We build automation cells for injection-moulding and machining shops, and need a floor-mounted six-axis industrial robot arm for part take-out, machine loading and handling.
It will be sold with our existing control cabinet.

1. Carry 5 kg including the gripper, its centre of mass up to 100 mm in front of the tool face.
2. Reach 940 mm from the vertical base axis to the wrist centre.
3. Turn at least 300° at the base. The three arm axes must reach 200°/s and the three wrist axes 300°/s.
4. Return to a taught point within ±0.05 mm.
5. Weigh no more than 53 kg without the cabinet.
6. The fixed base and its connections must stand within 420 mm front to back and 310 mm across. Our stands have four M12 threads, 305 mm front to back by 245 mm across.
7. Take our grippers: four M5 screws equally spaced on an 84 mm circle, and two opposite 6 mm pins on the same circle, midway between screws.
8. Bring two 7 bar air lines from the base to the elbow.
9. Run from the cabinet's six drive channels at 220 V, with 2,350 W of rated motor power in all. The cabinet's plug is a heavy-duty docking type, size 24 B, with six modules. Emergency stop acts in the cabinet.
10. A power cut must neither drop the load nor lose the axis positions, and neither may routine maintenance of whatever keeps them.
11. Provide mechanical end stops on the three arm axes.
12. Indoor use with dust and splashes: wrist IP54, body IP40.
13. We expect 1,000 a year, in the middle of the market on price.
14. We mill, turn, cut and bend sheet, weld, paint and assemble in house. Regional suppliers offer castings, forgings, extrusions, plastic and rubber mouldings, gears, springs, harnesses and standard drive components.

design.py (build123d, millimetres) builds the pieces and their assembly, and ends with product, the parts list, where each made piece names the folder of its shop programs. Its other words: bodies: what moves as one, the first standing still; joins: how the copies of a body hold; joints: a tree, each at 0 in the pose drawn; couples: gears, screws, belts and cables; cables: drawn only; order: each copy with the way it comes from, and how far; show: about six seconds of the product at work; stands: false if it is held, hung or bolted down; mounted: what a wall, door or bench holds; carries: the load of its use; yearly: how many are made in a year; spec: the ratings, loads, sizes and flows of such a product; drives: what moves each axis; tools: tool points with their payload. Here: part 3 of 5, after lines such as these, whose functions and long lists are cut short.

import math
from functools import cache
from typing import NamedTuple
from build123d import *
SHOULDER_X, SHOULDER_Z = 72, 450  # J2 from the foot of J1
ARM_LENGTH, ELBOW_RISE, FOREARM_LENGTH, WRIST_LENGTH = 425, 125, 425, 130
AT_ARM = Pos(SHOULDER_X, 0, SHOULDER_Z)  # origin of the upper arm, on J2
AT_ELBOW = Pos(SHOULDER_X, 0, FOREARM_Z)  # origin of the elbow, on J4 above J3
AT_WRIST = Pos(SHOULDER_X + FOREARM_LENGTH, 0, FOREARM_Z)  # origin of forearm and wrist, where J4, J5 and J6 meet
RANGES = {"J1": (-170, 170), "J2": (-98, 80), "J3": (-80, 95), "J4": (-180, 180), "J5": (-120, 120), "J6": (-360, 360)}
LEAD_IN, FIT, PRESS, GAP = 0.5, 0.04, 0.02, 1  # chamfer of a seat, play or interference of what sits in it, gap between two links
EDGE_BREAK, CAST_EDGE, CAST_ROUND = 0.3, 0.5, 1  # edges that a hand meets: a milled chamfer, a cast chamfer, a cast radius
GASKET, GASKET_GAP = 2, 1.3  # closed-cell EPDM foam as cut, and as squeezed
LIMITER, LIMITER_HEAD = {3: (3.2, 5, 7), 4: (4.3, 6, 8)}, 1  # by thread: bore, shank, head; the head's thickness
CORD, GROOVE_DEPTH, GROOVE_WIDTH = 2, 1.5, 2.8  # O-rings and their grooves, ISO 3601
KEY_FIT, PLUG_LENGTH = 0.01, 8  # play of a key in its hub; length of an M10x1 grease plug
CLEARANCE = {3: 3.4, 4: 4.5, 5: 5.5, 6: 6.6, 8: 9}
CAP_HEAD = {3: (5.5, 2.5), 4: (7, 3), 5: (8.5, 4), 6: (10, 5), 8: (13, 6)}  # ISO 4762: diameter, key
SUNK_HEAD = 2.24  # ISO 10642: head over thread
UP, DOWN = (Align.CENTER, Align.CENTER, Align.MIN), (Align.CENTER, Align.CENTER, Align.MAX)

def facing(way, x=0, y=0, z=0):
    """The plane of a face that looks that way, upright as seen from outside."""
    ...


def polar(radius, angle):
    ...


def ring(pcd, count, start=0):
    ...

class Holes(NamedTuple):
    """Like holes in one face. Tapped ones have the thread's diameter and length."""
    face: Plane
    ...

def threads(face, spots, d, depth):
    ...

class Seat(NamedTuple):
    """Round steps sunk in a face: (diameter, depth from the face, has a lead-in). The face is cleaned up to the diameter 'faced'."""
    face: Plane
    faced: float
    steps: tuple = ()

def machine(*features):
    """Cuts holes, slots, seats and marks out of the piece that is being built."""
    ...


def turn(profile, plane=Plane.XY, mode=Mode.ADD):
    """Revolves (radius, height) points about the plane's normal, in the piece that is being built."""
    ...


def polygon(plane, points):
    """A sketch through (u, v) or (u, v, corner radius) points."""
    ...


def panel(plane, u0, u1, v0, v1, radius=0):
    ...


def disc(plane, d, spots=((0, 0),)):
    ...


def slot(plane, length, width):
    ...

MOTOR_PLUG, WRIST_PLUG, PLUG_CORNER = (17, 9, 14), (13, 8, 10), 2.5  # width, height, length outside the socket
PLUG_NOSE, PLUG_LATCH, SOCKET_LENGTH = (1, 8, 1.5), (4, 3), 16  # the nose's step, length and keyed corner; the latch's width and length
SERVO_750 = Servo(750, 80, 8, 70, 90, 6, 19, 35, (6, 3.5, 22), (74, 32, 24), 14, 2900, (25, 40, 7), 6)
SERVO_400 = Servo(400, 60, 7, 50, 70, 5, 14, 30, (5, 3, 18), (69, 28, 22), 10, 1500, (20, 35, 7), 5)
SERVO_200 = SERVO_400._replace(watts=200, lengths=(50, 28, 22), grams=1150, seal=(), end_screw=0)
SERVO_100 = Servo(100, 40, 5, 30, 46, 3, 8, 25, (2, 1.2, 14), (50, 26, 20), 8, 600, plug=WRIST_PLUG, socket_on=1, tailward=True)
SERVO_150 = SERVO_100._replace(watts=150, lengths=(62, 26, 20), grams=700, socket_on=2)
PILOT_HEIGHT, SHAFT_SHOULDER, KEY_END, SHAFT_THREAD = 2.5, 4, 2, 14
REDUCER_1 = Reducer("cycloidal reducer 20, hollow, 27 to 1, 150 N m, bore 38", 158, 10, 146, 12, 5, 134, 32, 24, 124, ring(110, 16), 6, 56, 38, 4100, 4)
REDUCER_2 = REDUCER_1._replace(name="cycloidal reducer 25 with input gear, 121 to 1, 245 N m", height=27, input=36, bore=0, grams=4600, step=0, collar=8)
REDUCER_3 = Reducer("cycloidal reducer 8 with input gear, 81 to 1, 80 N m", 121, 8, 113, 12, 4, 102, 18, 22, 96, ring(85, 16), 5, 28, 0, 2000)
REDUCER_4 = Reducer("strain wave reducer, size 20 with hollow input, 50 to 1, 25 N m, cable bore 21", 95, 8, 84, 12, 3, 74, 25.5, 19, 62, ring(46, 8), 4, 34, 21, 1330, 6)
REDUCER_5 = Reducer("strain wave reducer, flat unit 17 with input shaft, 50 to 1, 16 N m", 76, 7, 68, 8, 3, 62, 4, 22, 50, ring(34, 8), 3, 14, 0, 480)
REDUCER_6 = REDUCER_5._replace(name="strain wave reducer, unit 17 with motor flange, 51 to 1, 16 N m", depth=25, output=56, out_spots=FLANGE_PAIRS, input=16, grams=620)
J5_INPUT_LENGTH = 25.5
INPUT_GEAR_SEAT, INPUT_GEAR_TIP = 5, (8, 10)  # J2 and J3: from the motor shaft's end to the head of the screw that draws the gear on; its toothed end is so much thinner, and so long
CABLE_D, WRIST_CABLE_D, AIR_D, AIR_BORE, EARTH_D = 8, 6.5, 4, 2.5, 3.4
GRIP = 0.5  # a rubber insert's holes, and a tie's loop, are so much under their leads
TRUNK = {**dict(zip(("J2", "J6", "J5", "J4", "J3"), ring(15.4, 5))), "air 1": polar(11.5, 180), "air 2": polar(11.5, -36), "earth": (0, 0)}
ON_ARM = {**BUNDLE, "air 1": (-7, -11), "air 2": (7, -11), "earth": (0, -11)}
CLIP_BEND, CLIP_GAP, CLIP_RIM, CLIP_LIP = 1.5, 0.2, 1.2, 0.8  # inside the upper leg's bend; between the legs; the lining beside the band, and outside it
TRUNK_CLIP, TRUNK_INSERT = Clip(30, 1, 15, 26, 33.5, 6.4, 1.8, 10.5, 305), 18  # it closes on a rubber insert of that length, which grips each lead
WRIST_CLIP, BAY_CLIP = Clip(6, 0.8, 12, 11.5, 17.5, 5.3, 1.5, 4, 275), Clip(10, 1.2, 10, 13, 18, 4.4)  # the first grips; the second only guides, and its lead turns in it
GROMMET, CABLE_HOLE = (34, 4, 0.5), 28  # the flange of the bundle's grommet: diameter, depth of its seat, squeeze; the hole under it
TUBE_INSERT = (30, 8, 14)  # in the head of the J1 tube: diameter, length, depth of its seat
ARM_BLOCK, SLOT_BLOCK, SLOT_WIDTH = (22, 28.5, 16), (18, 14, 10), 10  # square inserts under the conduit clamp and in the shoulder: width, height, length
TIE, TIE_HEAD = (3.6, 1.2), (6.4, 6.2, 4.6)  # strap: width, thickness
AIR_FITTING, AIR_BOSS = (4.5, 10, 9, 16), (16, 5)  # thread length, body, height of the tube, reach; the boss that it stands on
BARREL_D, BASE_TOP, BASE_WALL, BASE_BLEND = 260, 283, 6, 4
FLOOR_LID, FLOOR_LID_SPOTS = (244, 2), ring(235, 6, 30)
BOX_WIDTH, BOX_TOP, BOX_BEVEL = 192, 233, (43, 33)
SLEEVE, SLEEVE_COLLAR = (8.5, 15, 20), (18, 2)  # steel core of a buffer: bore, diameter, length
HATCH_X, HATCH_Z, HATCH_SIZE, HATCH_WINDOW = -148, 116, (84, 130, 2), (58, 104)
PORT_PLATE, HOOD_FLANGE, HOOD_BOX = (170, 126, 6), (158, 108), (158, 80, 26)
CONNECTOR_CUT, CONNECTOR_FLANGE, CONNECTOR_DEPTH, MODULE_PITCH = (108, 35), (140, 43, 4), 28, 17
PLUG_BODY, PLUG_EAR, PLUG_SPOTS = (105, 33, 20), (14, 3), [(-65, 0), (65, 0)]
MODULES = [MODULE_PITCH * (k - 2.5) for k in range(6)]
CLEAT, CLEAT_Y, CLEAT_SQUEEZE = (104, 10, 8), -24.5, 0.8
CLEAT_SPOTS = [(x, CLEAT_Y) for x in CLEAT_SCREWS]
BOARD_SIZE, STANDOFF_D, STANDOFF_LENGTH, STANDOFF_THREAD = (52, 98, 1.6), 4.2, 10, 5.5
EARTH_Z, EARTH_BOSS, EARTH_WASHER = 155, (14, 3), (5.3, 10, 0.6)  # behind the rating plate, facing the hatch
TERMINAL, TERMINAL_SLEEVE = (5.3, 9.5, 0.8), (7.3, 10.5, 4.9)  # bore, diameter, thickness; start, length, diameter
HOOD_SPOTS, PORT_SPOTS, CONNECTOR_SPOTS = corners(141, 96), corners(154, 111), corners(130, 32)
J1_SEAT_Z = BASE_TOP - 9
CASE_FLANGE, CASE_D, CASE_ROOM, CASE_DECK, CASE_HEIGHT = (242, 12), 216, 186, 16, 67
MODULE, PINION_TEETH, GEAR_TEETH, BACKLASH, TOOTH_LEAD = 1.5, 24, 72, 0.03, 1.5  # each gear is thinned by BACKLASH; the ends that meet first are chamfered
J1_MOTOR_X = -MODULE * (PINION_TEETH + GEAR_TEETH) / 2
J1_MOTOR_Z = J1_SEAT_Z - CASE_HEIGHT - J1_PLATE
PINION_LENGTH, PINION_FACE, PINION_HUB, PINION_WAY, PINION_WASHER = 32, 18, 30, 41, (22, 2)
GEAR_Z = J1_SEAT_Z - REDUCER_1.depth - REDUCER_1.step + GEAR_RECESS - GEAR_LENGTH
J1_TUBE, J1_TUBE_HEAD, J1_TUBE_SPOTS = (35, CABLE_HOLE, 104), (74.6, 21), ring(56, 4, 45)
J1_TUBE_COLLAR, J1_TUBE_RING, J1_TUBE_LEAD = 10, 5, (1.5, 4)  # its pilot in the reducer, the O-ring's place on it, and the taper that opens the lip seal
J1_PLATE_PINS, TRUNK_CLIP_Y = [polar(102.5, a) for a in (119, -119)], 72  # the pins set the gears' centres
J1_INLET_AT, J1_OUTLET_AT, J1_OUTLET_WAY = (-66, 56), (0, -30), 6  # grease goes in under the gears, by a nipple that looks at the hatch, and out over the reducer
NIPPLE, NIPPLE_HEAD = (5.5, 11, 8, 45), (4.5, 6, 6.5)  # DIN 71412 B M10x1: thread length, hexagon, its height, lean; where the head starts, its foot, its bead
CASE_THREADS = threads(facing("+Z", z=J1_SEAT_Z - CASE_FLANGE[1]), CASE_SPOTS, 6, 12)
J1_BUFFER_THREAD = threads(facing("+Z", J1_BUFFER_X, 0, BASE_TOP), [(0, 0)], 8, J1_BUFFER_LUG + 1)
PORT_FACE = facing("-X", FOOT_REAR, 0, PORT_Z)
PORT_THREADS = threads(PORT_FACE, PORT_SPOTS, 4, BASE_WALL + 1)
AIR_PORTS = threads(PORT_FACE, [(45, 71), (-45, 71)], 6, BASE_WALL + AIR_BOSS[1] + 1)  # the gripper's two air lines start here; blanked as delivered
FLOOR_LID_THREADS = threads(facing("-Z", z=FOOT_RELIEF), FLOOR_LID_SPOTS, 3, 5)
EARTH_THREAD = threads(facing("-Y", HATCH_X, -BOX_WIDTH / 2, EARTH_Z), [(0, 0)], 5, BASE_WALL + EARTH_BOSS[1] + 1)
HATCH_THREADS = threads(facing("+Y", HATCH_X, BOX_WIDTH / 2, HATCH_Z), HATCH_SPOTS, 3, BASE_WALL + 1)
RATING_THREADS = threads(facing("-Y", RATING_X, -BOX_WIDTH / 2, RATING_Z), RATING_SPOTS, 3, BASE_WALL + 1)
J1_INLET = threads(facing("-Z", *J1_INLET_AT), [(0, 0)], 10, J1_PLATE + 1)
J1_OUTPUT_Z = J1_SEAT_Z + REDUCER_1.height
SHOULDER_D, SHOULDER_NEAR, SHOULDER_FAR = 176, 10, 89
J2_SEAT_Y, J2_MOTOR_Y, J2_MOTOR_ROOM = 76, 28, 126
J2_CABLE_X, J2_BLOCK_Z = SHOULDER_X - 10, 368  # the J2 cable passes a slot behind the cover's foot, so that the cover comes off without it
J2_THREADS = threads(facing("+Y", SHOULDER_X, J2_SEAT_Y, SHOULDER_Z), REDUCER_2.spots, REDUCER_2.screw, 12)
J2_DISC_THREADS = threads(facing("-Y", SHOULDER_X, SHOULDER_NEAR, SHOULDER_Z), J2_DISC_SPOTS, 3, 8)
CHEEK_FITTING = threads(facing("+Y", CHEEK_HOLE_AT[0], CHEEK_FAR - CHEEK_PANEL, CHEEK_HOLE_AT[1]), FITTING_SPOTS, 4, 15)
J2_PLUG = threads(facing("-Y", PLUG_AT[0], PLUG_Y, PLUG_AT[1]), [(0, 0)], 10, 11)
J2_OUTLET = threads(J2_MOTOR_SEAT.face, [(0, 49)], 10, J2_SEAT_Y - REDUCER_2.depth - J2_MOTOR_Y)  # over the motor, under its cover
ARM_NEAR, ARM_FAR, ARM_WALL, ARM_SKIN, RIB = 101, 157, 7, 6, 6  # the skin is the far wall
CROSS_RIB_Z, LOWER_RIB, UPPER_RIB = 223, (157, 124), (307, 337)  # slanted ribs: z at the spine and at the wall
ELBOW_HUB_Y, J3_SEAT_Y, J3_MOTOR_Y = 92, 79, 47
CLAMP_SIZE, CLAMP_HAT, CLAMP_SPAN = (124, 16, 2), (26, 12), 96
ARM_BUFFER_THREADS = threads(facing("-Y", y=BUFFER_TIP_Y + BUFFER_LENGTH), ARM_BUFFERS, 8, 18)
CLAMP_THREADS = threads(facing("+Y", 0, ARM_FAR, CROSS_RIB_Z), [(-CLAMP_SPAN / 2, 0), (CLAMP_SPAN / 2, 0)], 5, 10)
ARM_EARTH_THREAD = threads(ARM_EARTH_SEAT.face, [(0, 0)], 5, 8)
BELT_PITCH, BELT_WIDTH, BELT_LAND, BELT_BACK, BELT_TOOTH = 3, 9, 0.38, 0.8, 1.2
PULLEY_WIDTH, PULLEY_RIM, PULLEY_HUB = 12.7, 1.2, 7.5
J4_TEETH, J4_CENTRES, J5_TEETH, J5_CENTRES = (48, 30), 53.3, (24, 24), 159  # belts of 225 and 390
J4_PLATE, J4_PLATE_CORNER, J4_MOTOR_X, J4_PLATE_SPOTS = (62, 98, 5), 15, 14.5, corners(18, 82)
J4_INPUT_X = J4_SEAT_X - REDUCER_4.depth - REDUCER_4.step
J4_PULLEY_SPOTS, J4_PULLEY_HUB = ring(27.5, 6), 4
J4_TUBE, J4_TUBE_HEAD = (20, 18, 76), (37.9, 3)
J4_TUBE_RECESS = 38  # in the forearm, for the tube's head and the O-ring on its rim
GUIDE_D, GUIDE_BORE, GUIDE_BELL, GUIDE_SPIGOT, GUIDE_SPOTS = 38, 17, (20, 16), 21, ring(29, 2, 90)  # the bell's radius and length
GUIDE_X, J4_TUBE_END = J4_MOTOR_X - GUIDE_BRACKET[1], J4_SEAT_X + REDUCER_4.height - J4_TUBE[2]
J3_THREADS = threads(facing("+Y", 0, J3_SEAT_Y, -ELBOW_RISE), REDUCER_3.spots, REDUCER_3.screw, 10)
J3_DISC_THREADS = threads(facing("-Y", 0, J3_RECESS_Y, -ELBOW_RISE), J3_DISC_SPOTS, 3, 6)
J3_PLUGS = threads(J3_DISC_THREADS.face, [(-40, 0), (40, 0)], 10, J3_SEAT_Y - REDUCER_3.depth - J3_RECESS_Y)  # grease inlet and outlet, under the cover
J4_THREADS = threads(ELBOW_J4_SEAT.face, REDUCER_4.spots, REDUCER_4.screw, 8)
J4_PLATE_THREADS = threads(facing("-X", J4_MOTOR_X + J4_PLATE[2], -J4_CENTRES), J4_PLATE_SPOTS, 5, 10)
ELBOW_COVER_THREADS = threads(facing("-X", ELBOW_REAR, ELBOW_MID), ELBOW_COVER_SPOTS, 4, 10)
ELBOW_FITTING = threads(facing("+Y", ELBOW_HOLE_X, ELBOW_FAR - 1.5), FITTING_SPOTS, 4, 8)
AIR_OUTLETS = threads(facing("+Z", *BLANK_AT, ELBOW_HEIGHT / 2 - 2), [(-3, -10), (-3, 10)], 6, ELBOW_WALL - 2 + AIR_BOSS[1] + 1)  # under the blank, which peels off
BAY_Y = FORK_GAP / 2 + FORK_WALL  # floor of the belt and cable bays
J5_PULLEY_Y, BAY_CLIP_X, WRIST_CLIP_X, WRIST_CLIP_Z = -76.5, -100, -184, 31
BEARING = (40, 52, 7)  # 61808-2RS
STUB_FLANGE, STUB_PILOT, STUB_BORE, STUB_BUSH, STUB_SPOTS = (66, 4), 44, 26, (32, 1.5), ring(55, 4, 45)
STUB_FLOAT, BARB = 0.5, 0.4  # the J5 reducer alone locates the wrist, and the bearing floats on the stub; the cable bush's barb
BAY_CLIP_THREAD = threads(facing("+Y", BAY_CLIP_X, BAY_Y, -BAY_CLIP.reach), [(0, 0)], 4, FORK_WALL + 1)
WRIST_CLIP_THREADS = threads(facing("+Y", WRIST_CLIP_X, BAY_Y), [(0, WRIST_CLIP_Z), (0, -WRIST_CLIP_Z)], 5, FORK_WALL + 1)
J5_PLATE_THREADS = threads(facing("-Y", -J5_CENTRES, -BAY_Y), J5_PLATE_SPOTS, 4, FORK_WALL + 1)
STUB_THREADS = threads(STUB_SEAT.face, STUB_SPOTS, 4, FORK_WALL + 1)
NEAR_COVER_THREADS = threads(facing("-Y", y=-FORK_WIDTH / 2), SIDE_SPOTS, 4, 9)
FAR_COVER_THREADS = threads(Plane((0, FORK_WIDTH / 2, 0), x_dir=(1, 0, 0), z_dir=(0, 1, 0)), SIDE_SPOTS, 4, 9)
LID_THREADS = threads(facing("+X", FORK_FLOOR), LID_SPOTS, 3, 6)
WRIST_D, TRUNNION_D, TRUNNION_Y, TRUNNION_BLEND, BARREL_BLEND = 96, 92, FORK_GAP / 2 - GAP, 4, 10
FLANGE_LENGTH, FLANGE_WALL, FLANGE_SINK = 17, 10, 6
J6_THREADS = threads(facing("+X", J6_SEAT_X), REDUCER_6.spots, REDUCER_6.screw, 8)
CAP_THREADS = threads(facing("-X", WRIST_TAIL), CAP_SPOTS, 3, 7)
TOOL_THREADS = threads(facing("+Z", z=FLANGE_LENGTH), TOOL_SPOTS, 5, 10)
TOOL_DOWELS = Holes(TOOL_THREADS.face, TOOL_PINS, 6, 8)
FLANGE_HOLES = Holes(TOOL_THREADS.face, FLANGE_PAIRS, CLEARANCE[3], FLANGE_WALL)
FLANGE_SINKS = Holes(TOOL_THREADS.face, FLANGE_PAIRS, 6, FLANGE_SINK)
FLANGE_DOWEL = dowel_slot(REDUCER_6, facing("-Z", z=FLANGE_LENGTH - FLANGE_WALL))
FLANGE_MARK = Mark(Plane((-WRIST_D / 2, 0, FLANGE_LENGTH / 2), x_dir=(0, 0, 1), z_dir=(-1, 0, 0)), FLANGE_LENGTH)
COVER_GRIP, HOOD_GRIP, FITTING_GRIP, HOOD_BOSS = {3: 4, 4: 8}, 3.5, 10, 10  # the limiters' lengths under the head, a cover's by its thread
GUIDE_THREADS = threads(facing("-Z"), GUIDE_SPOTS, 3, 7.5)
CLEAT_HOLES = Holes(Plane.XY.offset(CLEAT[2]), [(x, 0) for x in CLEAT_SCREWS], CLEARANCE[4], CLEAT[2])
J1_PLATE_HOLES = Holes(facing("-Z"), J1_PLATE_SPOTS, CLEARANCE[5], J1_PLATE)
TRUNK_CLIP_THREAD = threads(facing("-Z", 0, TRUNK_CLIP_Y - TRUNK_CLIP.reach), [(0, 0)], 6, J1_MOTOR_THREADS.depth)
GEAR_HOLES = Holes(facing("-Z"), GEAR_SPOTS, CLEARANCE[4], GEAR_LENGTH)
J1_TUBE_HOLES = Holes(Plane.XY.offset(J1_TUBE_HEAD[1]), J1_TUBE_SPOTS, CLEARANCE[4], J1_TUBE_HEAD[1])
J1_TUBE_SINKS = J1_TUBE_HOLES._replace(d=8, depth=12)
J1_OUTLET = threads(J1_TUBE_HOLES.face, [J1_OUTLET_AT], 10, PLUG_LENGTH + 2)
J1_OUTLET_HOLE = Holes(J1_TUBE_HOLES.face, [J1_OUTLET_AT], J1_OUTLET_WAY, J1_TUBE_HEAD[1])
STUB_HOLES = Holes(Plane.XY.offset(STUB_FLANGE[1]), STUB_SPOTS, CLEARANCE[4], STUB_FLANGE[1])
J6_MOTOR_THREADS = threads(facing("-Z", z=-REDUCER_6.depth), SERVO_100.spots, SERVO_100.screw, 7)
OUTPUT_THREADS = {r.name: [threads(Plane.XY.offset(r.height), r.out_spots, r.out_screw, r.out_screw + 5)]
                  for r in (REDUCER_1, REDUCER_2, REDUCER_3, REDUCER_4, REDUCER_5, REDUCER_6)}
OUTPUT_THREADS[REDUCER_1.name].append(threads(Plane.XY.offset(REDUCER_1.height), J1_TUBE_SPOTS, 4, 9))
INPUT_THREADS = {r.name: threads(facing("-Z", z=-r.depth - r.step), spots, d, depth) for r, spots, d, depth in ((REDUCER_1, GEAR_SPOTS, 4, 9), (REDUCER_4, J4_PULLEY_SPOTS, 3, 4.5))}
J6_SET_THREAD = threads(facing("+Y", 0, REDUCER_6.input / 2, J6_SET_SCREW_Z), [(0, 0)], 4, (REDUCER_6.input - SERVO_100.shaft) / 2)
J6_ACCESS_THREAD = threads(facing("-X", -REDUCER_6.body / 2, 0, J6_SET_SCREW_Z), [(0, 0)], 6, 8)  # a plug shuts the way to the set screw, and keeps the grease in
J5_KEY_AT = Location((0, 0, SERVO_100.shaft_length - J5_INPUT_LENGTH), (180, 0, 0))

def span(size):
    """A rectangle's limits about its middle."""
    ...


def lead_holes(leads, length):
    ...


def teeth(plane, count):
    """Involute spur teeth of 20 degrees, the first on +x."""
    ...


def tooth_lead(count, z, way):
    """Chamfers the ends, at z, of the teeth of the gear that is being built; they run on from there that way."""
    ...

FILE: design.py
def keyway_size(servo):
    """Width, and reach from the axis; DIN 6885."""
    width, sunk, _ = servo.key
    return width + KEY_FIT, servo.shaft / 2 + width - sunk + 0.3


def keyway(servo, z0, z1):
    """The hub's keyway for a servo's key, on +x."""
    width, reach = keyway_size(servo)
    extrude(panel(Plane.XY.offset(z0), 0, reach, -width / 2, width / 2), z1 - z0, mode=Mode.SUBTRACT)


def keyed_bore(servo, z, depth):
    """The bore and keyway for a servo's shaft, which enters a hub from below at z."""
    machine(Seat(facing("-Z", z=z), servo.shaft + 2, ((servo.shaft, depth, True),)))
    keyway(servo, z, z + depth)


def make_pinion():
    with BuildPart() as pinion:
        extrude(teeth(Plane.XY.offset(PINION_LENGTH - PINION_FACE), PINION_TEETH), PINION_FACE)
        Cylinder(PINION_HUB / 2, PINION_LENGTH, align=UP)
        tooth_lead(PINION_TEETH, PINION_LENGTH, -1)
        keyed_bore(SERVO_750, 0, PINION_LENGTH)
    return pinion.part


def tube_section(tube, head, lead, collar, mouth):
    """A cable tube: its head stands on z = 0, the tube hangs below. Both ends are eased for the cables."""
    (outer, bore, length), (d, height) = tube, head
    ease = (outer - bore) / 6
    return [(bore / 2, ease - length), (bore / 2 + ease, -length), (outer / 2 - lead[0], -length), (outer / 2, lead[1] - length), *collar, (d / 2, 0),
            (d / 2, height - LEAD_IN), (d / 2 - LEAD_IN, height), *mouth]


def j1_tube_section():
    pilot, seat, top = (REDUCER_1.bore - FIT) / 2, TUBE_INSERT[0] / 2, J1_TUBE_HEAD[1]
    collar = [(J1_TUBE[0] / 2, -J1_TUBE_COLLAR - 1.5), (pilot, -J1_TUBE_COLLAR), (pilot, 0)]
    return tube_section(J1_TUBE, J1_TUBE_HEAD, J1_TUBE_LEAD, collar, [(seat + 1, top), (seat, top - 1), (seat, top - TUBE_INSERT[2]), (J1_TUBE[1] / 2, top - TUBE_INSERT[2])])


def j4_tube_section():
    bore, (head, top) = J4_TUBE[1] / 2, J4_TUBE_HEAD
    rim, boss = top - GROOVE_DEPTH, J4_TUBE_RECESS / 2 - GROOVE_WIDTH
    rebate = [(boss, rim), (boss, top - EDGE_BREAK), (boss - EDGE_BREAK, top)]
    return tube_section(J4_TUBE, (head, rim), (0.3, 0.3), [(J4_TUBE[0] / 2, 0)], [*rebate, (bore + 1.5, top), (bore, top - 1.5)])


def make_j1_cable_tube():
    with BuildPart() as tube:
        turn(j1_tube_section())
        revolve(panel(Plane.XZ, REDUCER_1.bore / 2 - GROOVE_DEPTH, REDUCER_1.bore / 2, -J1_TUBE_RING - GROOVE_WIDTH / 2, GROOVE_WIDTH / 2 - J1_TUBE_RING), mode=Mode.SUBTRACT)
        machine(J1_TUBE_HOLES, J1_TUBE_SINKS, J1_OUTLET, J1_OUTLET_HOLE)
    return tube.part


def make_j4_cable_tube():  # an O-ring in the rebate presses its head on the reducer, and the forearm seats on the output alone
    with BuildPart() as tube:
        turn(j4_tube_section())
    return tube.part


def guide_section():
    """The spigot hangs below z = 0 and ends a gap short of the tube; the bell opens above. The third item of the last point is the centre of the arc that leads to it."""
    (radius, length), r, spigot, bore, end = GUIDE_BELL, GUIDE_D / 2, GUIDE_SPIGOT / 2, GUIDE_BORE / 2, GUIDE_X + GAP - J4_TUBE_END
    mouth = bore + radius - math.sqrt(radius ** 2 - length ** 2)
    return [(bore, end + LEAD_IN), (bore + LEAD_IN, end), (spigot - LEAD_IN, end), (spigot, end + LEAD_IN), (spigot, 0), (r, 0), (r, length - 1), (r - 1, length),
            (mouth, length), (bore, 0, (bore + radius, 0))]


def make_j4_cable_guide():
    *straight, (*throat, _) = guide_section()
    with BuildPart() as guide:
        with BuildSketch(Plane.XZ):
            with BuildLine():
                Polyline(tuple(throat), *straight)
                RadiusArc(tuple(throat), straight[-1], GUIDE_BELL[0])
            make_face()
        revolve(axis=Axis.Z)
        machine(GUIDE_THREADS)
    return guide.part


def make_cable_cleat():
    with BuildPart() as cleat:
        Box(*CLEAT, align=UP)
        extrude(disc(facing("-Y", z=CLEAT[2] + CLEAT_SQUEEZE / 2), CABLE_D, [(x, 0) for x in MODULES]), CLEAT[1], both=True, mode=Mode.SUBTRACT)
        machine(CLEAT_HOLES)
    return cleat.part


def sleeve_section():
    (bore, d, length), (collar, thickness) = SLEEVE, SLEEVE_COLLAR
    return [(bore / 2, 0), (d / 2 - 0.3, 0), (d / 2, 0.3), (d / 2, length - thickness), (collar / 2, length - thickness), (collar / 2, length), (bore / 2, length)]


def make_buffer_sleeve():  # the screw clamps it to the casting, and it takes the blow
    with BuildPart() as sleeve:
        turn(sleeve_section())
    return sleeve.part


def stub_section():
    """The flange stands on z = 0; the pilot and the bearing's journal hang below. The journal is g6, so that the inner ring slides on it."""
    bore, pilot, journal, shoulder = STUB_BORE / 2, (STUB_PILOT - FIT) / 2, (BEARING[0] - FIT / 2) / 2, TRUNNION_Y - BAY_Y + STUB_FLOAT
    end = shoulder - STUB_FLOAT - BEARING[2]
    return [(bore, end), (journal - LEAD_IN, end), (journal, end + LEAD_IN), (journal, shoulder), (pilot - LEAD_IN, shoulder), (pilot, shoulder + LEAD_IN), (pilot, 0),
            (STUB_FLANGE[0] / 2, 0), (STUB_FLANGE[0] / 2, STUB_FLANGE[1]), (bore + 2, STUB_FLANGE[1]), (bore, STUB_FLANGE[1] - 2)]


def make_stub_axle():
    with BuildPart() as stub:
        turn(stub_section())
        machine(STUB_HOLES)
    return stub.part


def flange_section():
    r, pilot, depth = WRIST_D / 2, REDUCER_6.output / 2, FLANGE_LENGTH - FLANGE_WALL
    return [(0, depth), (pilot, depth), (pilot, LEAD_IN), (pilot + LEAD_IN, 0), (r - LEAD_IN, 0), (r, LEAD_IN), (r, FLANGE_LENGTH - 1), (r - 1, FLANGE_LENGTH), (0, FLANGE_LENGTH)]


def make_tool_flange():
    with BuildPart() as flange:
        turn(flange_section())
        machine(TOOL_THREADS, TOOL_DOWELS, FLANGE_HOLES, FLANGE_SINKS, FLANGE_DOWEL, FLANGE_MARK)
    return flange.part


# ================================================================ bought units
def servo_section(s, z, size=0):
    """The square frame, with a relief at each corner for the screws."""
    relief = CAP_HEAD[s.screw][0] + 1.4
    with BuildSketch(Plane.XY.offset(z)) as section:
        Rectangle(s.frame - size, s.frame - size)
        with PolarLocations(s.pcd / 2, 4, 45):
            SlotCenterPoint((relief, 0), (0, 0), relief, mode=Mode.SUBTRACT)
            with Locations((relief, 0)):
                Rectangle(2 * relief - 2, 4 * relief, mode=Mode.SUBTRACT)
    return section.sketch


def make_servo_stator(s):
    length, groove = s.lengths[0], s.pilot / 2 + 1 + CORD / 2
    with BuildPart() as stator:
        extrude(panel(Plane.XY, *span((s.frame, s.frame)), s.frame / 7), -s.flange)
        extrude(servo_section(s, -s.flange), s.flange - length)
        Cylinder((s.pilot - FIT) / 2, PILOT_HEIGHT, align=UP)
        turn([(0, PILOT_HEIGHT), (s.shaft / 2 + 3.1, PILOT_HEIGHT), (s.shaft / 2 + 3.1, -10), (s.frame / 4 + 0.5, -10), (s.frame / 4 + 0.5, 6 - length),
              (s.shaft / 2 + 0.1, 6 - length), (s.shaft / 2 + 0.1, -length), (0, -length)], mode=Mode.SUBTRACT)
        machine(Holes(Plane.XY, s.spots, CLEARANCE[s.screw], s.flange))
        if s.seal:
            machine(Holes(Plane.XY.offset(PILOT_HEIGHT), [(0, 0)], s.seal[1], s.seal[2] + LEAD_IN))
        if s.watts >= 400:
            revolve(panel(Plane.XZ, groove - GROOVE_WIDTH / 2, groove + GROOVE_WIDTH / 2, -GROOVE_DEPTH, 0), mode=Mode.SUBTRACT)
    return stator.part


def plug_nose(plane, size, play=0):
    """The section that enters the socket; one cut corner keys it."""
    (step, _, key), (width, height, _) = PLUG_NOSE, size
    u, v = (width + play) / 2 - step, (height + play) / 2 - step
    return polygon(plane, [(u, v), (-u, v), (-u, -v), (u - key, -v), (u, key - v)])


def servo_socket(s):
    """Adds the socket, with the window that the plug's latch catches in, to the piece that is being built."""
    mouth, nose, (width, length) = Plane(s.mouth), PLUG_NOSE[1], PLUG_LATCH
    extrude(panel(mouth, -s.frame / 6, s.frame / 6, -s.socket / 2 - 3, s.socket / 2, 1), -SOCKET_LENGTH)
    extrude(plug_nose(mouth, s.plug, 0.1), -nose - LEAD_IN, mode=Mode.SUBTRACT)
    extrude(panel(mouth.offset(-nose), -width / 2 - 0.2, width / 2 + 0.2, 0, s.socket), length + 0.1, mode=Mode.SUBTRACT)


def make_motor_plug(size):  # origin in the socket's mouth
    (step, nose, _), (width, length), top = PLUG_NOSE, PLUG_LATCH, size[1] / 2
    with BuildPart() as plug:
        extrude(panel(Plane.XY, *span(size), PLUG_CORNER), size[2])
        chamfer(plug.faces().sort_by(Axis.Z)[-1].edges(), LEAD_IN)
        extrude(plug_nose(Plane.XY, size), -nose)
        extrude(polygon(Plane.YZ, [(top - step, -nose), (top - step + BARB, length - nose), (top - step, length - nose)]), width / 2, both=True)
    return plug.part


def make_servo_brake(s):
    top, length = -s.lengths[0], s.lengths[1]
    with BuildPart() as brake:
        extrude(servo_section(s, top, 0.6), -length)
        if s.socket_on == 1:
            servo_socket(s)
        turn([(0, top), (s.frame / 3 + 1, top), (s.frame / 3 + 1, top - 6.2), (s.shaft / 2 + 0.1, top - 6.2), (s.shaft / 2 + 0.1, top - length), (0, top - length)], mode=Mode.SUBTRACT)
    return brake.part


def make_servo_encoder(s):
    top, length = -sum(s.lengths[:2]), s.lengths[2]
    with BuildPart() as encoder:
        extrude(servo_section(s, top, 1.2), -length)
        if s.socket_on == 2:
            servo_socket(s)
        turn([(0, top), (s.frame / 4 + 2, top), (s.frame / 4 + 2, top - 10), (0, top - 10)], mode=Mode.SUBTRACT)
    return encoder.part


def key_places(s):
    return Plane((s.shaft / 2 - s.key[1], 0, s.shaft_length - KEY_END - s.key[2] / 2), x_dir=(0, 0, 1), z_dir=(1, 0, 0))


def end_thread(s):
    return threads(Plane.XY.offset(s.shaft_length), [(0, 0)], s.end_screw, SHAFT_THREAD)


def make_servo_rotor(s):
    r, motor, brake = (s.shaft - FIT / 2) / 2, -s.lengths[0], -sum(s.lengths[:2])
    with BuildPart() as rotor:  # shaft with its magnets, brake disc and code disc
        turn([(0, s.shaft_length), (r - LEAD_IN, s.shaft_length), (r, s.shaft_length - LEAD_IN), (r, SHAFT_SHOULDER), (r + 3, SHAFT_SHOULDER), (r + 3, -12), (s.frame / 4, -12),
              (s.frame / 4, motor + 8), (r, motor + 8), (r, motor - 2), (s.frame / 3, motor - 2), (s.frame / 3, motor - 6), (r, motor - 6), (r, brake - 5),
              (s.frame / 4, brake - 5), (s.frame / 4, brake - 7), (0, brake - 7)])
        extrude(slot(key_places(s), s.key[2], s.key[0]), s.key[0], mode=Mode.SUBTRACT)
        if s.end_screw:
            machine(end_thread(s))
    return rotor.part


def make_key(s):  # DIN 6885 A, where it lies in the shaft
    with BuildPart() as key:
        extrude(slot(key_places(s), s.key[2], s.key[0]), s.key[0])
    return key.part


def reducer_sizes(r):
    """Radius of the ring of teeth or pins; heights of the case's floor, its bearing and its top."""
    return min(r.output, r.body - 10) / 2 - 3, 2.5 - min(r.depth, 12 if r is REDUCER_6 else 99), r.height - r.out_screw - 9.5, r.flange + r.collar


def race(r):
    """The V of the crossed roller bearing between case and output, from below."""
    _, _, bearing, top = reducer_sizes(r)
    middle, size = (bearing + top) / 2, min(0.3 * (r.body - r.output), (top - bearing) / 2 - 0.3)
    return [(r.output / 2, middle - size), (r.output / 2 + size, middle), (r.output / 2, middle + size)]


def make_reducer_case(r):
    mesh, floor, bearing, top = reducer_sizes(r)
    body, bore = (r.body - FIT) / 2, r.input / 2 + (1 if r in (REDUCER_2, REDUCER_3, REDUCER_6) else 0.1)
    with BuildPart() as case:
        turn([(bore, -r.depth), (body - LEAD_IN, -r.depth), (body, LEAD_IN - r.depth), (body, 0), (r.od / 2, 0), (r.od / 2, r.flange), (body, r.flange), (body, top),
              (r.output / 2 + 0.1, top), *[(u + 0.1, v) for u, v in race(r)[::-1]], (r.output / 2 + 0.1, bearing - 0.2), (mesh + 0.1, bearing - 0.2), (mesh + 0.1, floor), (bore, floor)])
        machine(Holes(Plane.XY.offset(r.flange), r.spots, CLEARANCE[r.screw], r.flange))
        if "cycloidal" in r.name:  # an O-ring's groove, and the openings by which it shares its housing's grease
            revolve(panel(Plane.XZ, body, body + GROOVE_WIDTH, 0, GROOVE_DEPTH), mode=Mode.SUBTRACT)
            machine(Holes(Plane.XY.offset(floor), ring(2 * mesh - 14, 8), 12, floor + r.depth))
        if r is REDUCER_6:
            machine(Seat(J6_MOTOR_THREADS.face, SERVO_100.pilot, ((SERVO_100.pilot, PILOT_HEIGHT + 0.5, False),)), J6_MOTOR_THREADS,
                    Holes(J6_ACCESS_THREAD.face, [(0, 0)], 5, body), J6_ACCESS_THREAD)
    return case.part


def make_reducer_output(r):
    mesh, floor, bearing, _ = reducer_sizes(r)
    face, hole = (r.output - FIT) / 2, r.input / 2 + (4.1 if r.bore else 1)
    top = [(r.bore / 2, bearing), (r.bore / 2, r.height), (face - LEAD_IN, r.height), (face, r.height - LEAD_IN),
           *[(u - FIT / 2, v) for u, v in race(r)[::-1]], (face, bearing), (mesh, bearing)]
    with BuildPart() as output:
        if "cycloidal" in r.name:  # carrier with its two discs and their pins
            turn([*top[:-1]])
            for k in (0, 1):
                low = floor + 1 + k * (bearing - floor - 1) / 2
                turn([(hole, low), (mesh, low), (mesh, low + (bearing - floor) / 2 - 2), (hole, low + (bearing - floor) / 2 - 2)])
            extrude(disc(Plane.XY.offset(floor + 2), 10, ring(mesh + hole, 6)), bearing - floor - 1)
            if r.bore:  # the grease's way out, and the seat of its O-ring
                machine(*(Holes(Plane.XY.offset(r.height), [J1_OUTLET_AT], d, depth) for d, depth in ((J1_OUTLET_WAY, r.height - bearing), (J1_OUTLET_WAY + 1 + 2 * CORD, GROOVE_DEPTH))))
            else:
                machine(Holes(facing("-Z", z=bearing), [(0, 0)], r.input - INPUT_GEAR_TIP[0] + 1, 4))
        else:  # inner race and flexspline cup
            turn([*top, (mesh, floor + 0.5), (mesh - 1, floor + 0.5), (mesh - 1, bearing)])
        machine(*OUTPUT_THREADS[r.name], Holes(Plane.XY.offset(r.height), [r.dowel[1]], r.dowel[0] - PRESS, r.dowel[0] + 1))
    return output.part


def make_input_gear(r, servo, motor):
    """It is keyed and screwed to a servo on the bench, and goes in with it."""
    shaft, tip, end, top = r.input / 2, (r.input - INPUT_GEAR_TIP[0]) / 2, SHAFT_SHOULDER - motor, reducer_sizes(r)[2] + 3
    neck, seat, d = top - INPUT_GEAR_TIP[1], servo.shaft_length - motor + INPUT_GEAR_SEAT, servo.end_screw
    with BuildPart() as gear:
        turn([(0, end), (shaft, end), (shaft, neck - 1), (shaft - 1, neck), (tip, neck), (tip, top - TOOTH_LEAD), (tip - TOOTH_LEAD, top), (0, top)])
        keyed_bore(servo, end, servo.shaft_length - SHAFT_SHOULDER + 1)
        machine(Holes(Plane.XY.offset(top), [(0, 0)], CAP_HEAD[d][0] + 1, top - seat), Holes(Plane.XY.offset(seat), [(0, 0)], CLEARANCE[d], INPUT_GEAR_SEAT))
    return gear.part


def make_reducer_input(r, servo=None, motor=0):
    """With a servo, whose flange stands so far below the reducer's, it is a keyed sleeve that stops on the shaft's shoulder and is locked by a set screw."""
    mesh, floor, bearing, _ = reducer_sizes(r)
    shaft, end = r.input / 2, SHAFT_SHOULDER - motor if servo else -r.depth - r.step
    cam, cam_top = (shaft + 4, bearing - 2) if "cycloidal" in r.name else (mesh - 1.1, floor + 8)  # crank bearings, or wave generator
    with BuildPart() as part:
        turn([(r.bore / 2, end), (shaft - FIT / 2, end), (shaft - FIT / 2, floor + 0.1), (cam, floor + 0.1), (cam, cam_top), (shaft, cam_top), (shaft, bearing - 0.1), (r.bore / 2, bearing - 0.1)])
        if "cycloidal" in r.name:  # spacer between the two discs
            middle = (floor + bearing) / 2
            turn([(cam - 1, middle - 0.9), (cam + 2, middle - 0.9), (cam + 2, middle + 0.4), (cam - 1, middle + 0.4)])
        if r is REDUCER_5:
            extrude(disc(Plane.XY.offset(end), SERVO_100.shaft - FIT / 2), -J5_INPUT_LENGTH + r.depth)
            add(make_key(SERVO_100).moved(J5_KEY_AT), mode=Mode.SUBTRACT)
        elif r.bore:
            machine(INPUT_THREADS[r.name])
        else:
            keyed_bore(servo, end, servo.shaft_length - SHAFT_SHOULDER + 1)
            machine(J6_SET_THREAD._replace(tapped=False, depth=J6_SET_THREAD.depth + 1))
    return part.part


def pitch_radius(count):
    return count * BELT_PITCH / (2 * math.pi)


def make_pulley(count, servo=None):
    """Flanged HTD 3M pulley, its teeth centred on z = 0. With a servo: bore, keyway and a hub on -z; without: a flange for J4's hollow input."""
    r, half = pitch_radius(count) - BELT_LAND, PULLEY_WIDTH / 2
    with BuildPart() as pulley:
        with BuildSketch():
            Circle(r)
            with PolarLocations(r - 0.4, count):
                Circle(0.9, mode=Mode.SUBTRACT)
        extrude(amount=half, both=True)
        for side in (-1, 1):
            extrude(disc(Plane.XY.offset(side * half), 2 * r + 4), -side * PULLEY_RIM)
        if servo:
            extrude(disc(Plane.XY.offset(-half), servo.shaft + 9), -PULLEY_HUB)
            keyed_bore(servo, -half - PULLEY_HUB, PULLEY_WIDTH + PULLEY_HUB)
            machine(Holes(set_screw_face(servo), [(0, 0)], 4, 6))
        else:
            extrude(disc(Plane.XY.offset(half), REDUCER_4.input + 6), J4_PULLEY_HUB + 2)
            machine(Seat(Plane.XY.offset(half + J4_PULLEY_HUB + 2), 44, ((REDUCER_4.input, 2, False), (REDUCER_4.bore, 30, False))),
                    Holes(facing("-Z", z=-half), J4_PULLEY_SPOTS, CLEARANCE[3], 30))
    return pulley.part


def set_screw_face(servo):
    return facing("+Y", 0, servo.shaft / 2 + 4.5, -(PULLEY_WIDTH + PULLEY_HUB) / 2)


def make_belt(counts, centres):
    """Round its first pulley at the origin and its second on +x."""
    r1, r2 = (pitch_radius(n) for n in counts)
    lean = math.degrees(math.asin((r1 - r2) / centres))
    run = math.sqrt(centres ** 2 - (r1 - r2) ** 2)

    def loop(by):
        with BuildSketch() as sketch:
            with BuildLine():
                a, b = Vector(polar(r1 + by, 90 - lean)), Vector(polar(r2 + by, 90 - lean)) + (centres, 0)
                Line(a, b)
                ThreePointArc(b, (centres + r2 + by, 0), (b.X, -b.Y))
                Line((b.X, -b.Y), (a.X, -a.Y))
                ThreePointArc((a.X, -a.Y), (-r1 - by, 0), a)
            make_face()
        return sketch.sketch

    tooth = [Vector(polar(r1 - BELT_LAND - 0.3, 90 - lean)) + Vector(polar(k * BELT_PITCH, -lean)) for k in range(3, int(run / BELT_PITCH) - 2)]
    with BuildPart() as belt:
        with BuildSketch():
            add(loop(BELT_BACK))
            add(loop(-BELT_LAND), mode=Mode.SUBTRACT)
            with Locations(*[(p.X, side * p.Y) for p in tooth for side in (1, -1)]):
                Circle(BELT_TOOTH - 0.3)
        extrude(amount=BELT_WIDTH / 2, both=True)
    return belt.part


def make_ring(inner, outer, height):
    with BuildPart() as part:
        turn([(inner / 2, 0), (outer / 2, 0), (outer / 2, height), (inner / 2, height)])
    return part.part

def make_bearing_ring(outer):
    bore, od, width = BEARING
    middle = (bore + od) / 2
    with BuildPart() as part:
        add(make_ring(middle + 0.1, od, width) if outer else make_ring(bore, middle - 0.1, width))
        with Locations((0, 0, width / 2)):
            Torus(middle / 2, 1.7, mode=Mode.SUBTRACT if outer else Mode.ADD)
    return part.part


def make_lip_seal(size):
    bore, od, width = size[0] / 2, size[1] / 2, size[2]
    with BuildPart() as seal:
        turn([(bore + 1, 0), (od, 0), (od, width), (od - 1.5, width), (od - 1.5, 1.5), (bore + 3, 1.5), (bore + 2, width - 1), (bore - 0.2, width - 1), (bore - 0.2, width - 2)])
    return seal.part


def make_o_ring(bore):
    with BuildPart() as part:
        Torus((bore + CORD) / 2, CORD / 2)
    return part.part


def make_stub_bush():
    r, (flange, thickness), length = STUB_BORE / 2 - FIT, STUB_BUSH, STUB_FLANGE[1] + BAY_Y - TRUNNION_Y + BEARING[2] + 0.2
    with BuildPart() as bush:
        turn([(r - 1.5, -length - 2), (r - 0.5, -length - 2), (r + BARB, -length), (r, -length), (r, 0), (flange / 2, 0), (flange / 2, thickness), (r - 0.5, thickness), (r - 1.5, thickness - 1)])
    return bush.part


def cable_insert(outline, length, leads):
    """A split rubber insert that grips its leads."""
    with BuildPart() as insert:
        extrude(outline, length)
        machine(*lead_holes(leads, length))
    return insert.part


def make_trunk_insert():
    return cable_insert(disc(Plane.XY, TRUNK_CLIP.bore + GROMMET[2]), TRUNK_INSERT, TRUNK)


def make_tube_insert():
    return cable_insert(disc(Plane.XY, TUBE_INSERT[0] + GROMMET[2]), TUBE_INSERT[1], TRUNK)


def make_arm_cable_block():
    width, height, length = ARM_BLOCK
    return cable_insert(panel(Plane.XY, -width / 2, width / 2, width / 2 - height, width / 2, 2), length, ON_ARM)


def make_shoulder_cable_block():
    return cable_insert(panel(Plane.XY, *span(SLOT_BLOCK), 1), SLOT_BLOCK[2], {"J2": (0, 0)})


def make_j6_cable_tie():
    """Drawn round the J6 servo's encoder, and the lead that lies on its +y side."""
    (width, t), half = TIE, SERVO_100.frame / 2 - 0.6

    def loop(by):
        side = [(half - 4 + by / 2, -half - by), (half + by, -15.5 - by / 2), (half + by, 15.5 + by / 2), (half - 4 + by / 2, half + by), (WRIST_CABLE_D / 4, half + WRIST_CABLE_D - GRIP + by)]
        return polygon(Plane.XY, [(*point, 1 + by) for point in (*side, *[(-x, y) for x, y in side[::-1]])])

    with BuildPart() as tie:
        extrude(loop(t), width / 2, both=True)
        extrude(loop(0), width / 2, both=True, mode=Mode.SUBTRACT)
        extrude(panel(facing("+X", half), *span(TIE_HEAD)), TIE_HEAD[2])
    return tie.part


def make_limiter(screw, grip):  # its foot on z = 0
    bore, shank, head = (d / 2 for d in LIMITER[screw])
    with BuildPart() as limiter:
        turn([(bore, 0), (shank - 0.1, 0), (shank + PRESS, LEAD_IN), (shank + PRESS, grip), (head, grip), (head, grip + LIMITER_HEAD), (bore, grip + LIMITER_HEAD)])
    return limiter.part


def make_air_fitting():  # the thread along -z, the tube along +x
    thread, body, height, reach = AIR_FITTING
    with BuildPart() as fitting:
        Cylinder(3, thread, align=DOWN)
        with BuildSketch():
            RegularPolygon(body / 2, 6, major_radius=False)
        extrude(amount=3)
        Cylinder(body / 2 - 0.3, height + body / 2, align=UP)
        extrude(disc(facing("+X", z=height), body - 1), reach)
        machine(Holes(facing("+X", reach, 0, height), [(0, 0)], AIR_D, reach + 2), Holes(facing("-Z", z=-thread), [(0, 0)], AIR_BORE, thread + height))
    return fitting.part


def make_clip_band(c):
    loop, bend, upper = c.centre - c.band / 2, CLIP_BEND + c.band / 2, c.legs - c.band / 2  # to the middle of the band
    fall = math.degrees(math.asin((c.centre - upper - bend) / (loop + bend)))
    knee = polar(loop + bend, fall)[0]
    with BuildPart() as band:
        with BuildLine(Plane.XZ) as path:
            Line((c.end, c.band / 2), (0, c.band / 2))
            CenterArc((0, c.centre), loop, -90, -270 - fall)
            CenterArc((knee, upper + bend), bend, 180 - fall, 90 + fall)
            Line((knee, upper), (c.end, upper))
        with BuildSketch(facing("-X", c.end, 0, c.band / 2)):
            Rectangle(c.width, c.band)
        sweep(path=path.line)
        machine(Holes(Plane.XY.offset(c.legs), [(c.reach, 0)], c.hole, c.legs))
        fillet(band.edges().filter_by(Axis.Z).group_by(Axis.X)[-1], 0.4 * c.width)
    return band.part


def make_clip_lining(c):
    half = c.width / 2
    with BuildPart() as lining:
        with BuildSketch(Plane.YZ) as channel:  # it grips the band's edges
            add(panel(Plane.XY, -half - CLIP_RIM, half + CLIP_RIM, -CLIP_LIP, c.band + c.lining))
            add(panel(Plane.XY, -half - 0.05, half + 0.05, -0.05, c.band + 0.05), mode=Mode.SUBTRACT)
            add(panel(Plane.XY, 2 - half, half - 2, -1, 0), mode=Mode.SUBTRACT)
        extrude(amount=c.run)
        revolve(channel.sketch, Axis((0, 0, c.centre), (0, 1, 0)), c.arc)
        split(bisect_by=Plane.XY)  # the screw presses the lips flat
    return lining.part


def make_ring_terminal():
    bore, d, t = TERMINAL
    start, length, sleeve = TERMINAL_SLEEVE
    with BuildPart() as terminal:
        with BuildSketch():
            Circle(d / 2)
            Rectangle(start + 1, 3.4, align=(Align.MIN, Align.CENTER))
            Circle(bore / 2, mode=Mode.SUBTRACT)
        extrude(amount=t)
        extrude(disc(Plane.YZ.offset(start), sleeve, [(0, 2)]), length)
    return terminal.part


def make_dowel(d):  # ISO 2338
    with BuildPart() as pin:
        Cylinder(d / 2, 2 * d + 2, align=UP)
        chamfer(pin.edges().filter_by(GeomType.CIRCLE), 0.3)
    return pin.part


def make_screw(kind, d, length):
    """Origin in the face that bears, shank along -z."""
    head, key = CAP_HEAD[d]
    with BuildPart() as screw:
        if kind == "ISO4762":
            turn([(0, -length), (d / 2, -length), (d / 2, 0), (head / 2, 0), (head / 2, 0.9 * d), (head / 2 - 0.1 * d, d), (0, d)])
        elif kind == "ISO7380":
            turn([(0, -length), (d / 2, -length), (d / 2, 0), (0.95 * d, 0), (0.95 * d, 0.15 * d), (0.5 * d, 0.55 * d), (0, 0.55 * d)])
        elif kind == "ISO10642":
            turn([(0, -length), (d / 2, -length), (d / 2, (1 - SUNK_HEAD) * d / 2), (SUNK_HEAD * d / 2, 0), (0, 0)])
        else:
            Cylinder(d / 2, length, align=DOWN)
        with BuildSketch(screw.faces().sort_by(Axis.Z)[-1]):
            RegularPolygon((key if kind == "ISO4762" else 0.6 * d) / 2, 6, major_radius=False)
        extrude(amount=-0.45 * d, mode=Mode.SUBTRACT)
    return screw.part


def make_grease_plug():  # DIN 906 M10x1, flush
    with BuildPart() as plug:
        Cylinder(5, PLUG_LENGTH, align=DOWN)
        with BuildSketch():
            RegularPolygon(2.5, 6, major_radius=False)
        extrude(amount=-4, mode=Mode.SUBTRACT)
    return plug.part


def make_grease_nipple():  # its head leans to +x
    (thread, flats, height, lean), (start, foot, bead) = NIPPLE, NIPPLE_HEAD
    with BuildPart() as nipple:
        Cylinder(5, thread, align=DOWN)
        with BuildSketch():
            RegularPolygon(flats / 2, 6, major_radius=False, rotation=30)
        extrude(amount=height)
        turn([(0, 0), (3, 0), (3, foot), (2.5, foot + 1.4), (2.5, foot + 2.8), (bead / 2, foot + 3.8), (bead / 2, foot + 4.9), (1.6, foot + 7.5), (0, foot + 7.5)],
             Plane(Pos(0, 0, start) * Rot(0, lean, 0)))
        machine(Holes(facing("-Z", z=-thread), [(0, 0)], 2.5, thread + start))
    return nipple.part


def make_standoff():  # blind clinch standoff, flush on z = 0
    top = HATCH_SIZE[2] + STANDOFF_LENGTH
    with BuildPart() as standoff:
        turn([(0, 0), (STANDOFF_D / 2 + 0.02, 0), (STANDOFF_D / 2 + 0.02, top), (1.5, top), (1.5, top - STANDOFF_THREAD), (0, top - STANDOFF_THREAD)])
    return standoff.part


def contact_modules(plane, play=0):
    with BuildSketch(plane) as modules:
        with Locations(*[(x, 0) for x in MODULES]):
            Rectangle(14 + play, 28 + play)
    return modules.sketch


def make_connector():
    """The socket, one module an axis. Its flange lies on z = 0, and its leads leave along +z."""
    (width, height, flange), deep = CONNECTOR_FLANGE, PLUG_BODY[2] + LEAD_IN
    with BuildPart() as connector:
        extrude(panel(Plane.XY, *span((width, height)), 3), flange)
        extrude(panel(Plane.XY, *span((118, height - 2)), 4), CONNECTOR_DEPTH)
        extrude(panel(Plane.XY, *span((PLUG_BODY[0] + 1, PLUG_BODY[1] + 1)), 2), deep, mode=Mode.SUBTRACT)
        extrude(contact_modules(Plane.XY.offset(deep)), -8)
        machine(Holes(Plane.XY.offset(flange), CONNECTOR_SPOTS, CLEARANCE[4], flange))
    return connector.part


def make_cabinet_plug():
    """Its ears lie on z = 0, the plate's face; the cabinet's leads are left out."""
    (width, height, length), (ear, t), back = PLUG_BODY, PLUG_EAR, -PORT_PLATE[2]
    with BuildPart() as plug:
        extrude(panel(Plane.XY.offset(back), *span((width, height)), 2), -length)
        chamfer(plug.faces().sort_by(Axis.Z)[0].edges(), 1)
        extrude(contact_modules(Plane.XY.offset(back - length), 0.2), 8, mode=Mode.SUBTRACT)
        for side in (-1, 1):
            bend = [(width / 2 - t, back), (width / 2, back), (width / 2, 0), (CONNECTOR_FLANGE[0] / 2, 0), (CONNECTOR_FLANGE[0] / 2, t), (width / 2 - t, t, t / 2)]
            extrude(polygon(Plane.XZ, [(side * x, *rest) for x, *rest in bend]), ear / 2, both=True)
        machine(Holes(Plane.XY.offset(t), PLUG_SPOTS, CLEARANCE[4], t))
    return plug.part


# ================================================================ where the pieces stand
def on(way, x=0, y=0, z=0, turned=0):
    return facing(way, x, y, z).location * Rot(0, 0, turned)


def clipped(clip, screw, turned):
    """The place of a P-clip that is turned about its screw."""
    return screw * Rot(0, 0, turned) * Pos(-clip.reach, 0, 0)


REDUCERS = dict(zip(RANGES, (REDUCER_1, REDUCER_2, REDUCER_3, REDUCER_4, REDUCER_5, REDUCER_6)))
SERVOS = dict(zip(RANGES, (SERVO_750, SERVO_750, SERVO_400, SERVO_200, SERVO_150, SERVO_100)))
REDUCER_AT = {"J1": Pos(0, 0, J1_SEAT_Z), "J2": J2_THREADS.face.location, "J3": AT_ELBOW * J3_THREADS.face.location, "J4": AT_ELBOW * J4_THREADS.face.location,
              "J5": AT_WRIST * on("+Y", y=-BAY_Y - REDUCER_5.flange), "J6": AT_WRIST * J6_THREADS.face.location}
SERVO_AT = {"J1": on("+Z", J1_MOTOR_X, 0, J1_MOTOR_Z, 180), "J2": on("+Y", SHOULDER_X, J2_MOTOR_Y, SHOULDER_Z, 180), "J3": AT_ELBOW * on("+Y", 0, J3_MOTOR_Y, -ELBOW_RISE),
            "J4": AT_ELBOW * on("+X", J4_MOTOR_X, -J4_CENTRES, 0, -90), "J5": AT_WRIST * on("-Y", -J5_CENTRES, -BAY_Y, 0, -90), "J6": REDUCER_AT["J6"] * Location((0, 0, -REDUCER_6.depth), 90)}
IN_MESH = Rot(0, 0, 180 / GEAR_TEETH)
INPUT_AT = {**REDUCER_AT, "J1": REDUCER_AT["J1"] * IN_MESH, "J2": REDUCER_AT["J2"] * Rot(0, 0, 180), "J6": REDUCER_AT["J6"] * Rot(0, 0, 90)}
AT_J1_PLATE = Pos(0, 0, J1_MOTOR_Z)
AT_PINION = SERVO_AT["J1"] * Pos(0, 0, SHAFT_SHOULDER)
AT_GEAR = Pos(0, 0, GEAR_Z) * IN_MESH
AT_J1_TUBE = Pos(0, 0, J1_OUTPUT_Z)
AT_J2_COVER, AT_J3_COVER = J2_DISC_THREADS.face.location, AT_ELBOW * J3_DISC_THREADS.face.location
AT_PORT, AT_HATCH, AT_RATING = PORT_FACE.location, HATCH_THREADS.face.location, RATING_THREADS.face.location
AT_HOOD, AT_SOCKET = AT_PORT * Pos(0, 0, PORT_PLATE[2]), AT_PORT * Rot(0, 180, 0)
AT_BOARD = AT_HATCH * Pos(0, 0, -STANDOFF_LENGTH) * Rot(0, 180, 0)
AT_FITTINGS = [CHEEK_FITTING.face.location, AT_ELBOW * ELBOW_FITTING.face.location]
AT_BUFFERS = [*J1_BUFFER_THREAD.places(), *[AT_ARM * p for p in ARM_BUFFER_THREADS.places()]]
AT_CLAMP = AT_ARM * CLAMP_THREADS.face.location
AT_ELBOW_COVER, AT_CAP, AT_LID = AT_ELBOW * ELBOW_COVER_THREADS.face.location, AT_WRIST * CAP_THREADS.face.location, AT_WRIST * LID_THREADS.face.location
AT_SIDES = [AT_WRIST * holes.face.location for holes in (NEAR_COVER_THREADS, FAR_COVER_THREADS)]
AT_J4_PLATE, AT_J5_PLATE = AT_ELBOW * J4_PLATE_THREADS.face.location, AT_WRIST * J5_PLATE_THREADS.face.location
J4_BELT_X = J4_INPUT_X - J4_PULLEY_HUB - PULLEY_WIDTH / 2
AT_J4_PULLEY, AT_J4_DRIVER = AT_ELBOW * on("+X", J4_BELT_X), AT_ELBOW * on("+X", J4_BELT_X, -J4_CENTRES, 0, -90)
J5_BELT_Y = J5_PULLEY_Y - PULLEY_WIDTH / 2
AT_J5_PULLEY, AT_J5_DRIVER = AT_WRIST * on("+Y", y=J5_BELT_Y), AT_WRIST * on("-Y", -J5_CENTRES, J5_BELT_Y, 0, -90)
AT_J4_TUBE = REDUCER_AT["J4"] * Pos(0, 0, REDUCER_4.height)
AT_BEARING, AT_STUB = AT_WRIST * on("+Y", y=TRUNNION_Y - BEARING[2]), AT_WRIST * STUB_THREADS.face.location
AT_FLANGE = AT_WRIST * on("+X", WRIST_LENGTH - FLANGE_LENGTH)
AT_TRUNK_CLIP, AT_BAY_CLIP = clipped(TRUNK_CLIP, AT_J1_PLATE * TRUNK_CLIP_THREAD.face.location, 90), clipped(BAY_CLIP, AT_WRIST * BAY_CLIP_THREAD.face.location, -90)
DOWEL_AT = {axis: REDUCER_AT[axis] * Pos(*r.dowel[1], r.height - r.dowel[0] - 1) for axis, r in REDUCERS.items()}
OVER_GASKET = Pos(0, 0, GASKET_GAP)
SQUEEZED = Pos(0, 0, GROOVE_DEPTH / 2)  # an O-ring in its face groove
AT_EARTH = EARTH_THREAD.face.offset(-BASE_WALL - EARTH_BOSS[1]).location * Rot(180, 0, 90)
AT_ARM_EARTH = AT_ARM * ARM_EARTH_THREAD.face.location * Rot(0, 0, -90)
AT_TERMINAL, AT_ARM_TERMINAL = (at * Pos(0, 0, EARTH_WASHER[2]) for at in (AT_EARTH, AT_ARM_EARTH))
AT_NIPPLE = AT_J1_PLATE * J1_INLET.face.location * Rot(0, 0, math.degrees(math.atan2(J1_INLET_AT[1] - BOX_WIDTH / 2, HATCH_X - J1_INLET_AT[0])))
AT_PLUGS = [AT_J1_TUBE * J1_OUTLET.places()[0], *J2_PLUG.places(), *J2_OUTLET.places(), *[AT_ELBOW * p for p in J3_PLUGS.places()]]
AT_AIR = [*[p * Rot(180, 0, 90) for p in AIR_PORTS.places(1 - AIR_PORTS.depth)], *[AT_ELBOW * p * Rot(180, 0, -150) for p in AIR_OUTLETS.places(1 - AIR_OUTLETS.depth)]]
AT_SEALS = {axis: SERVO_AT[axis] * Pos(0, 0, PILOT_HEIGHT - LEAD_IN - s.seal[2]) for axis, s in SERVOS.items() if s.seal}
AT_MOUTHS = {axis: SERVO_AT[axis] * s.mouth for axis, s in SERVOS.items()}
AT_TIE = SERVO_AT["J6"] * Pos(0, 0, 4 - sum(SERVO_100.lengths))
AT_WRIST_CLIPS = [clipped(WRIST_CLIP, AT_WRIST * place, turned) for place, turned in zip(WRIST_CLIP_THREADS.places(), (90, -90))]
AT_TRUNK_INSERT = Plane((-TRUNK_INSERT / 2, TRUNK_CLIP_Y, J1_MOTOR_Z - TRUNK_CLIP.centre), x_dir=(0, 0, 1), z_dir=(1, 0, 0)).location
AT_GROMMETS = [at * Location((0, 0, -GROMMET[1]), turned) for at, turned in zip(AT_FITTINGS, (180, 0))]
AT_GUIDE_BRACKET, AT_GUIDE = AT_ELBOW * on("-X", J4_MOTOR_X), AT_ELBOW * on("-X", GUIDE_X)
AT_CLEATS = [AT_HOOD * Pos(0, CLEAT_Y, 0), AT_HOOD * Location((0, CLEAT_Y, 2 * CLEAT[2]), (180, 0, 0))]
AT_TUBE_INSERT = AT_J1_TUBE * Pos(0, 0, J1_TUBE_HEAD[1] - TUBE_INSERT[2])
AT_ARM_BLOCK = AT_ARM * Pos(0, ARM_FAR + CLAMP_HAT[1] - ARM_BLOCK[0] / 2, CROSS_RIB_Z - ARM_BLOCK[2] / 2)
AT_SLOT_BLOCK = Pos(J2_CABLE_X, SHOULDER_NEAR + SLOT_BLOCK[1] / 2, J2_BLOCK_Z)


def over(frames, spots, lift):
    """Places of screws at spots in each frame, their heads so high."""
    return [frame * Pos(u, v, lift) for frame in (frames if isinstance(frames, list) else [frames]) for u, v in spots]


def flange_screws(axis):
    return over(REDUCER_AT[axis], REDUCERS[axis].spots, REDUCERS[axis].flange)


def output_screws(axis, grip):
    return over(REDUCER_AT[axis], REDUCERS[axis].out_spots, REDUCERS[axis].height + grip)


def input_gear_screw(axis):
    return [SERVO_AT[axis] * Pos(0, 0, SERVOS[axis].shaft_length + INPUT_GEAR_SEAT)]


def motor_screws(axis):
    return over(SERVO_AT[axis] * Rot(180, 0, 0), SERVOS[axis].spots, SERVOS[axis].flange)


CAP, SUNK, BUTTON, SET = "ISO4762", "ISO10642", "ISO7380", "ISO4026"
# Screws on reducers, motors and buffers are class 10.9, and are tightened to what the T6 castings bear: M3 1.3, M4 3, M5 6, M6 10 and M8 25 N m.
# That presses at most 220 MPa under a head, and is under 60% of what strips the thread. Cover screws take 0.6 (M3) and 1.5 N m (M4): their limiters bear
# 86 and 137 MPa, and the ABS only the gasket's push, 2 MPa. The screws of the J4 guide and the nylon clip take 0.2 N m.
# Screws that pass through plastic have a dry nylon patch, since liquid locker cracks ABS; the earth screws go in bare;
# all others get medium thread-locker, which also seals the threads that pass through a wall
SCREWS = {  # name: standard, thread, length, body, finish, places
    "Case screw": (CAP, 6, 22, "base", "blackened steel", CASE_THREADS.places(CASE_FLANGE[1])),
    "J1 plate screw": (CAP, 5, 22, "base", "blackened steel", [AT_J1_PLATE * p for p in J1_PLATE_HOLES.places()]),
    "J1 motor screw": (CAP, 6, 16, "base", "blackened steel", motor_screws("J1")),
    "J1 flange screw": (CAP, 5, 20, "base", "blackened steel", flange_screws("J1")),
    "Gear screw": (CAP, 4, 30, "J1 input", "blackened steel", [AT_GEAR * p for p in GEAR_HOLES.places()]),
    "Pinion screw": (CAP, 6, 16, "J1 rotor", "blackened steel", [AT_PINION * Pos(0, 0, PINION_LENGTH + PINION_WASHER[1])]),
    "Trunk clip screw": (CAP, 6, 10, "base", "zinc steel", over(AT_TRUNK_CLIP, [(TRUNK_CLIP.reach, 0)], TRUNK_CLIP.legs)),
    "Earth screw": (CAP, 5, 8, "base", "zinc steel", over(AT_TERMINAL, [(0, 0)], TERMINAL[2])),
    "Floor lid screw": (BUTTON, 3, 6, "base", "zinc steel", FLOOR_LID_THREADS.places(FLOOR_LID[1])),
    "Air port screw": (SET, 6, 6, "base", "blackened steel", AIR_PORTS.places()),
    "Connector plate screw": (SUNK, 4, 12, "base", "blackened steel", PORT_THREADS.places(PORT_PLATE[2])),
    "Connector screw": (CAP, 4, 10, "base", "zinc steel", over(AT_SOCKET, CONNECTOR_SPOTS, CONNECTOR_FLANGE[2])),
    "Plug screw": (CAP, 4, 8, "base", "zinc steel", over(AT_HOOD, PLUG_SPOTS, PLUG_EAR[1])),
    "Cleat screw": (CAP, 4, 22, "base", "zinc steel", over(AT_HOOD, CLEAT_SPOTS, 2 * CLEAT[2])),
    "Hood screw": (BUTTON, 4, 10, "base", "blackened steel", over(AT_HOOD, HOOD_SPOTS, HOOD_GRIP + LIMITER_HEAD)),
    "Hatch screw": (BUTTON, 3, 8, "base", "blackened steel", HATCH_THREADS.places(HATCH_SIZE[2])),
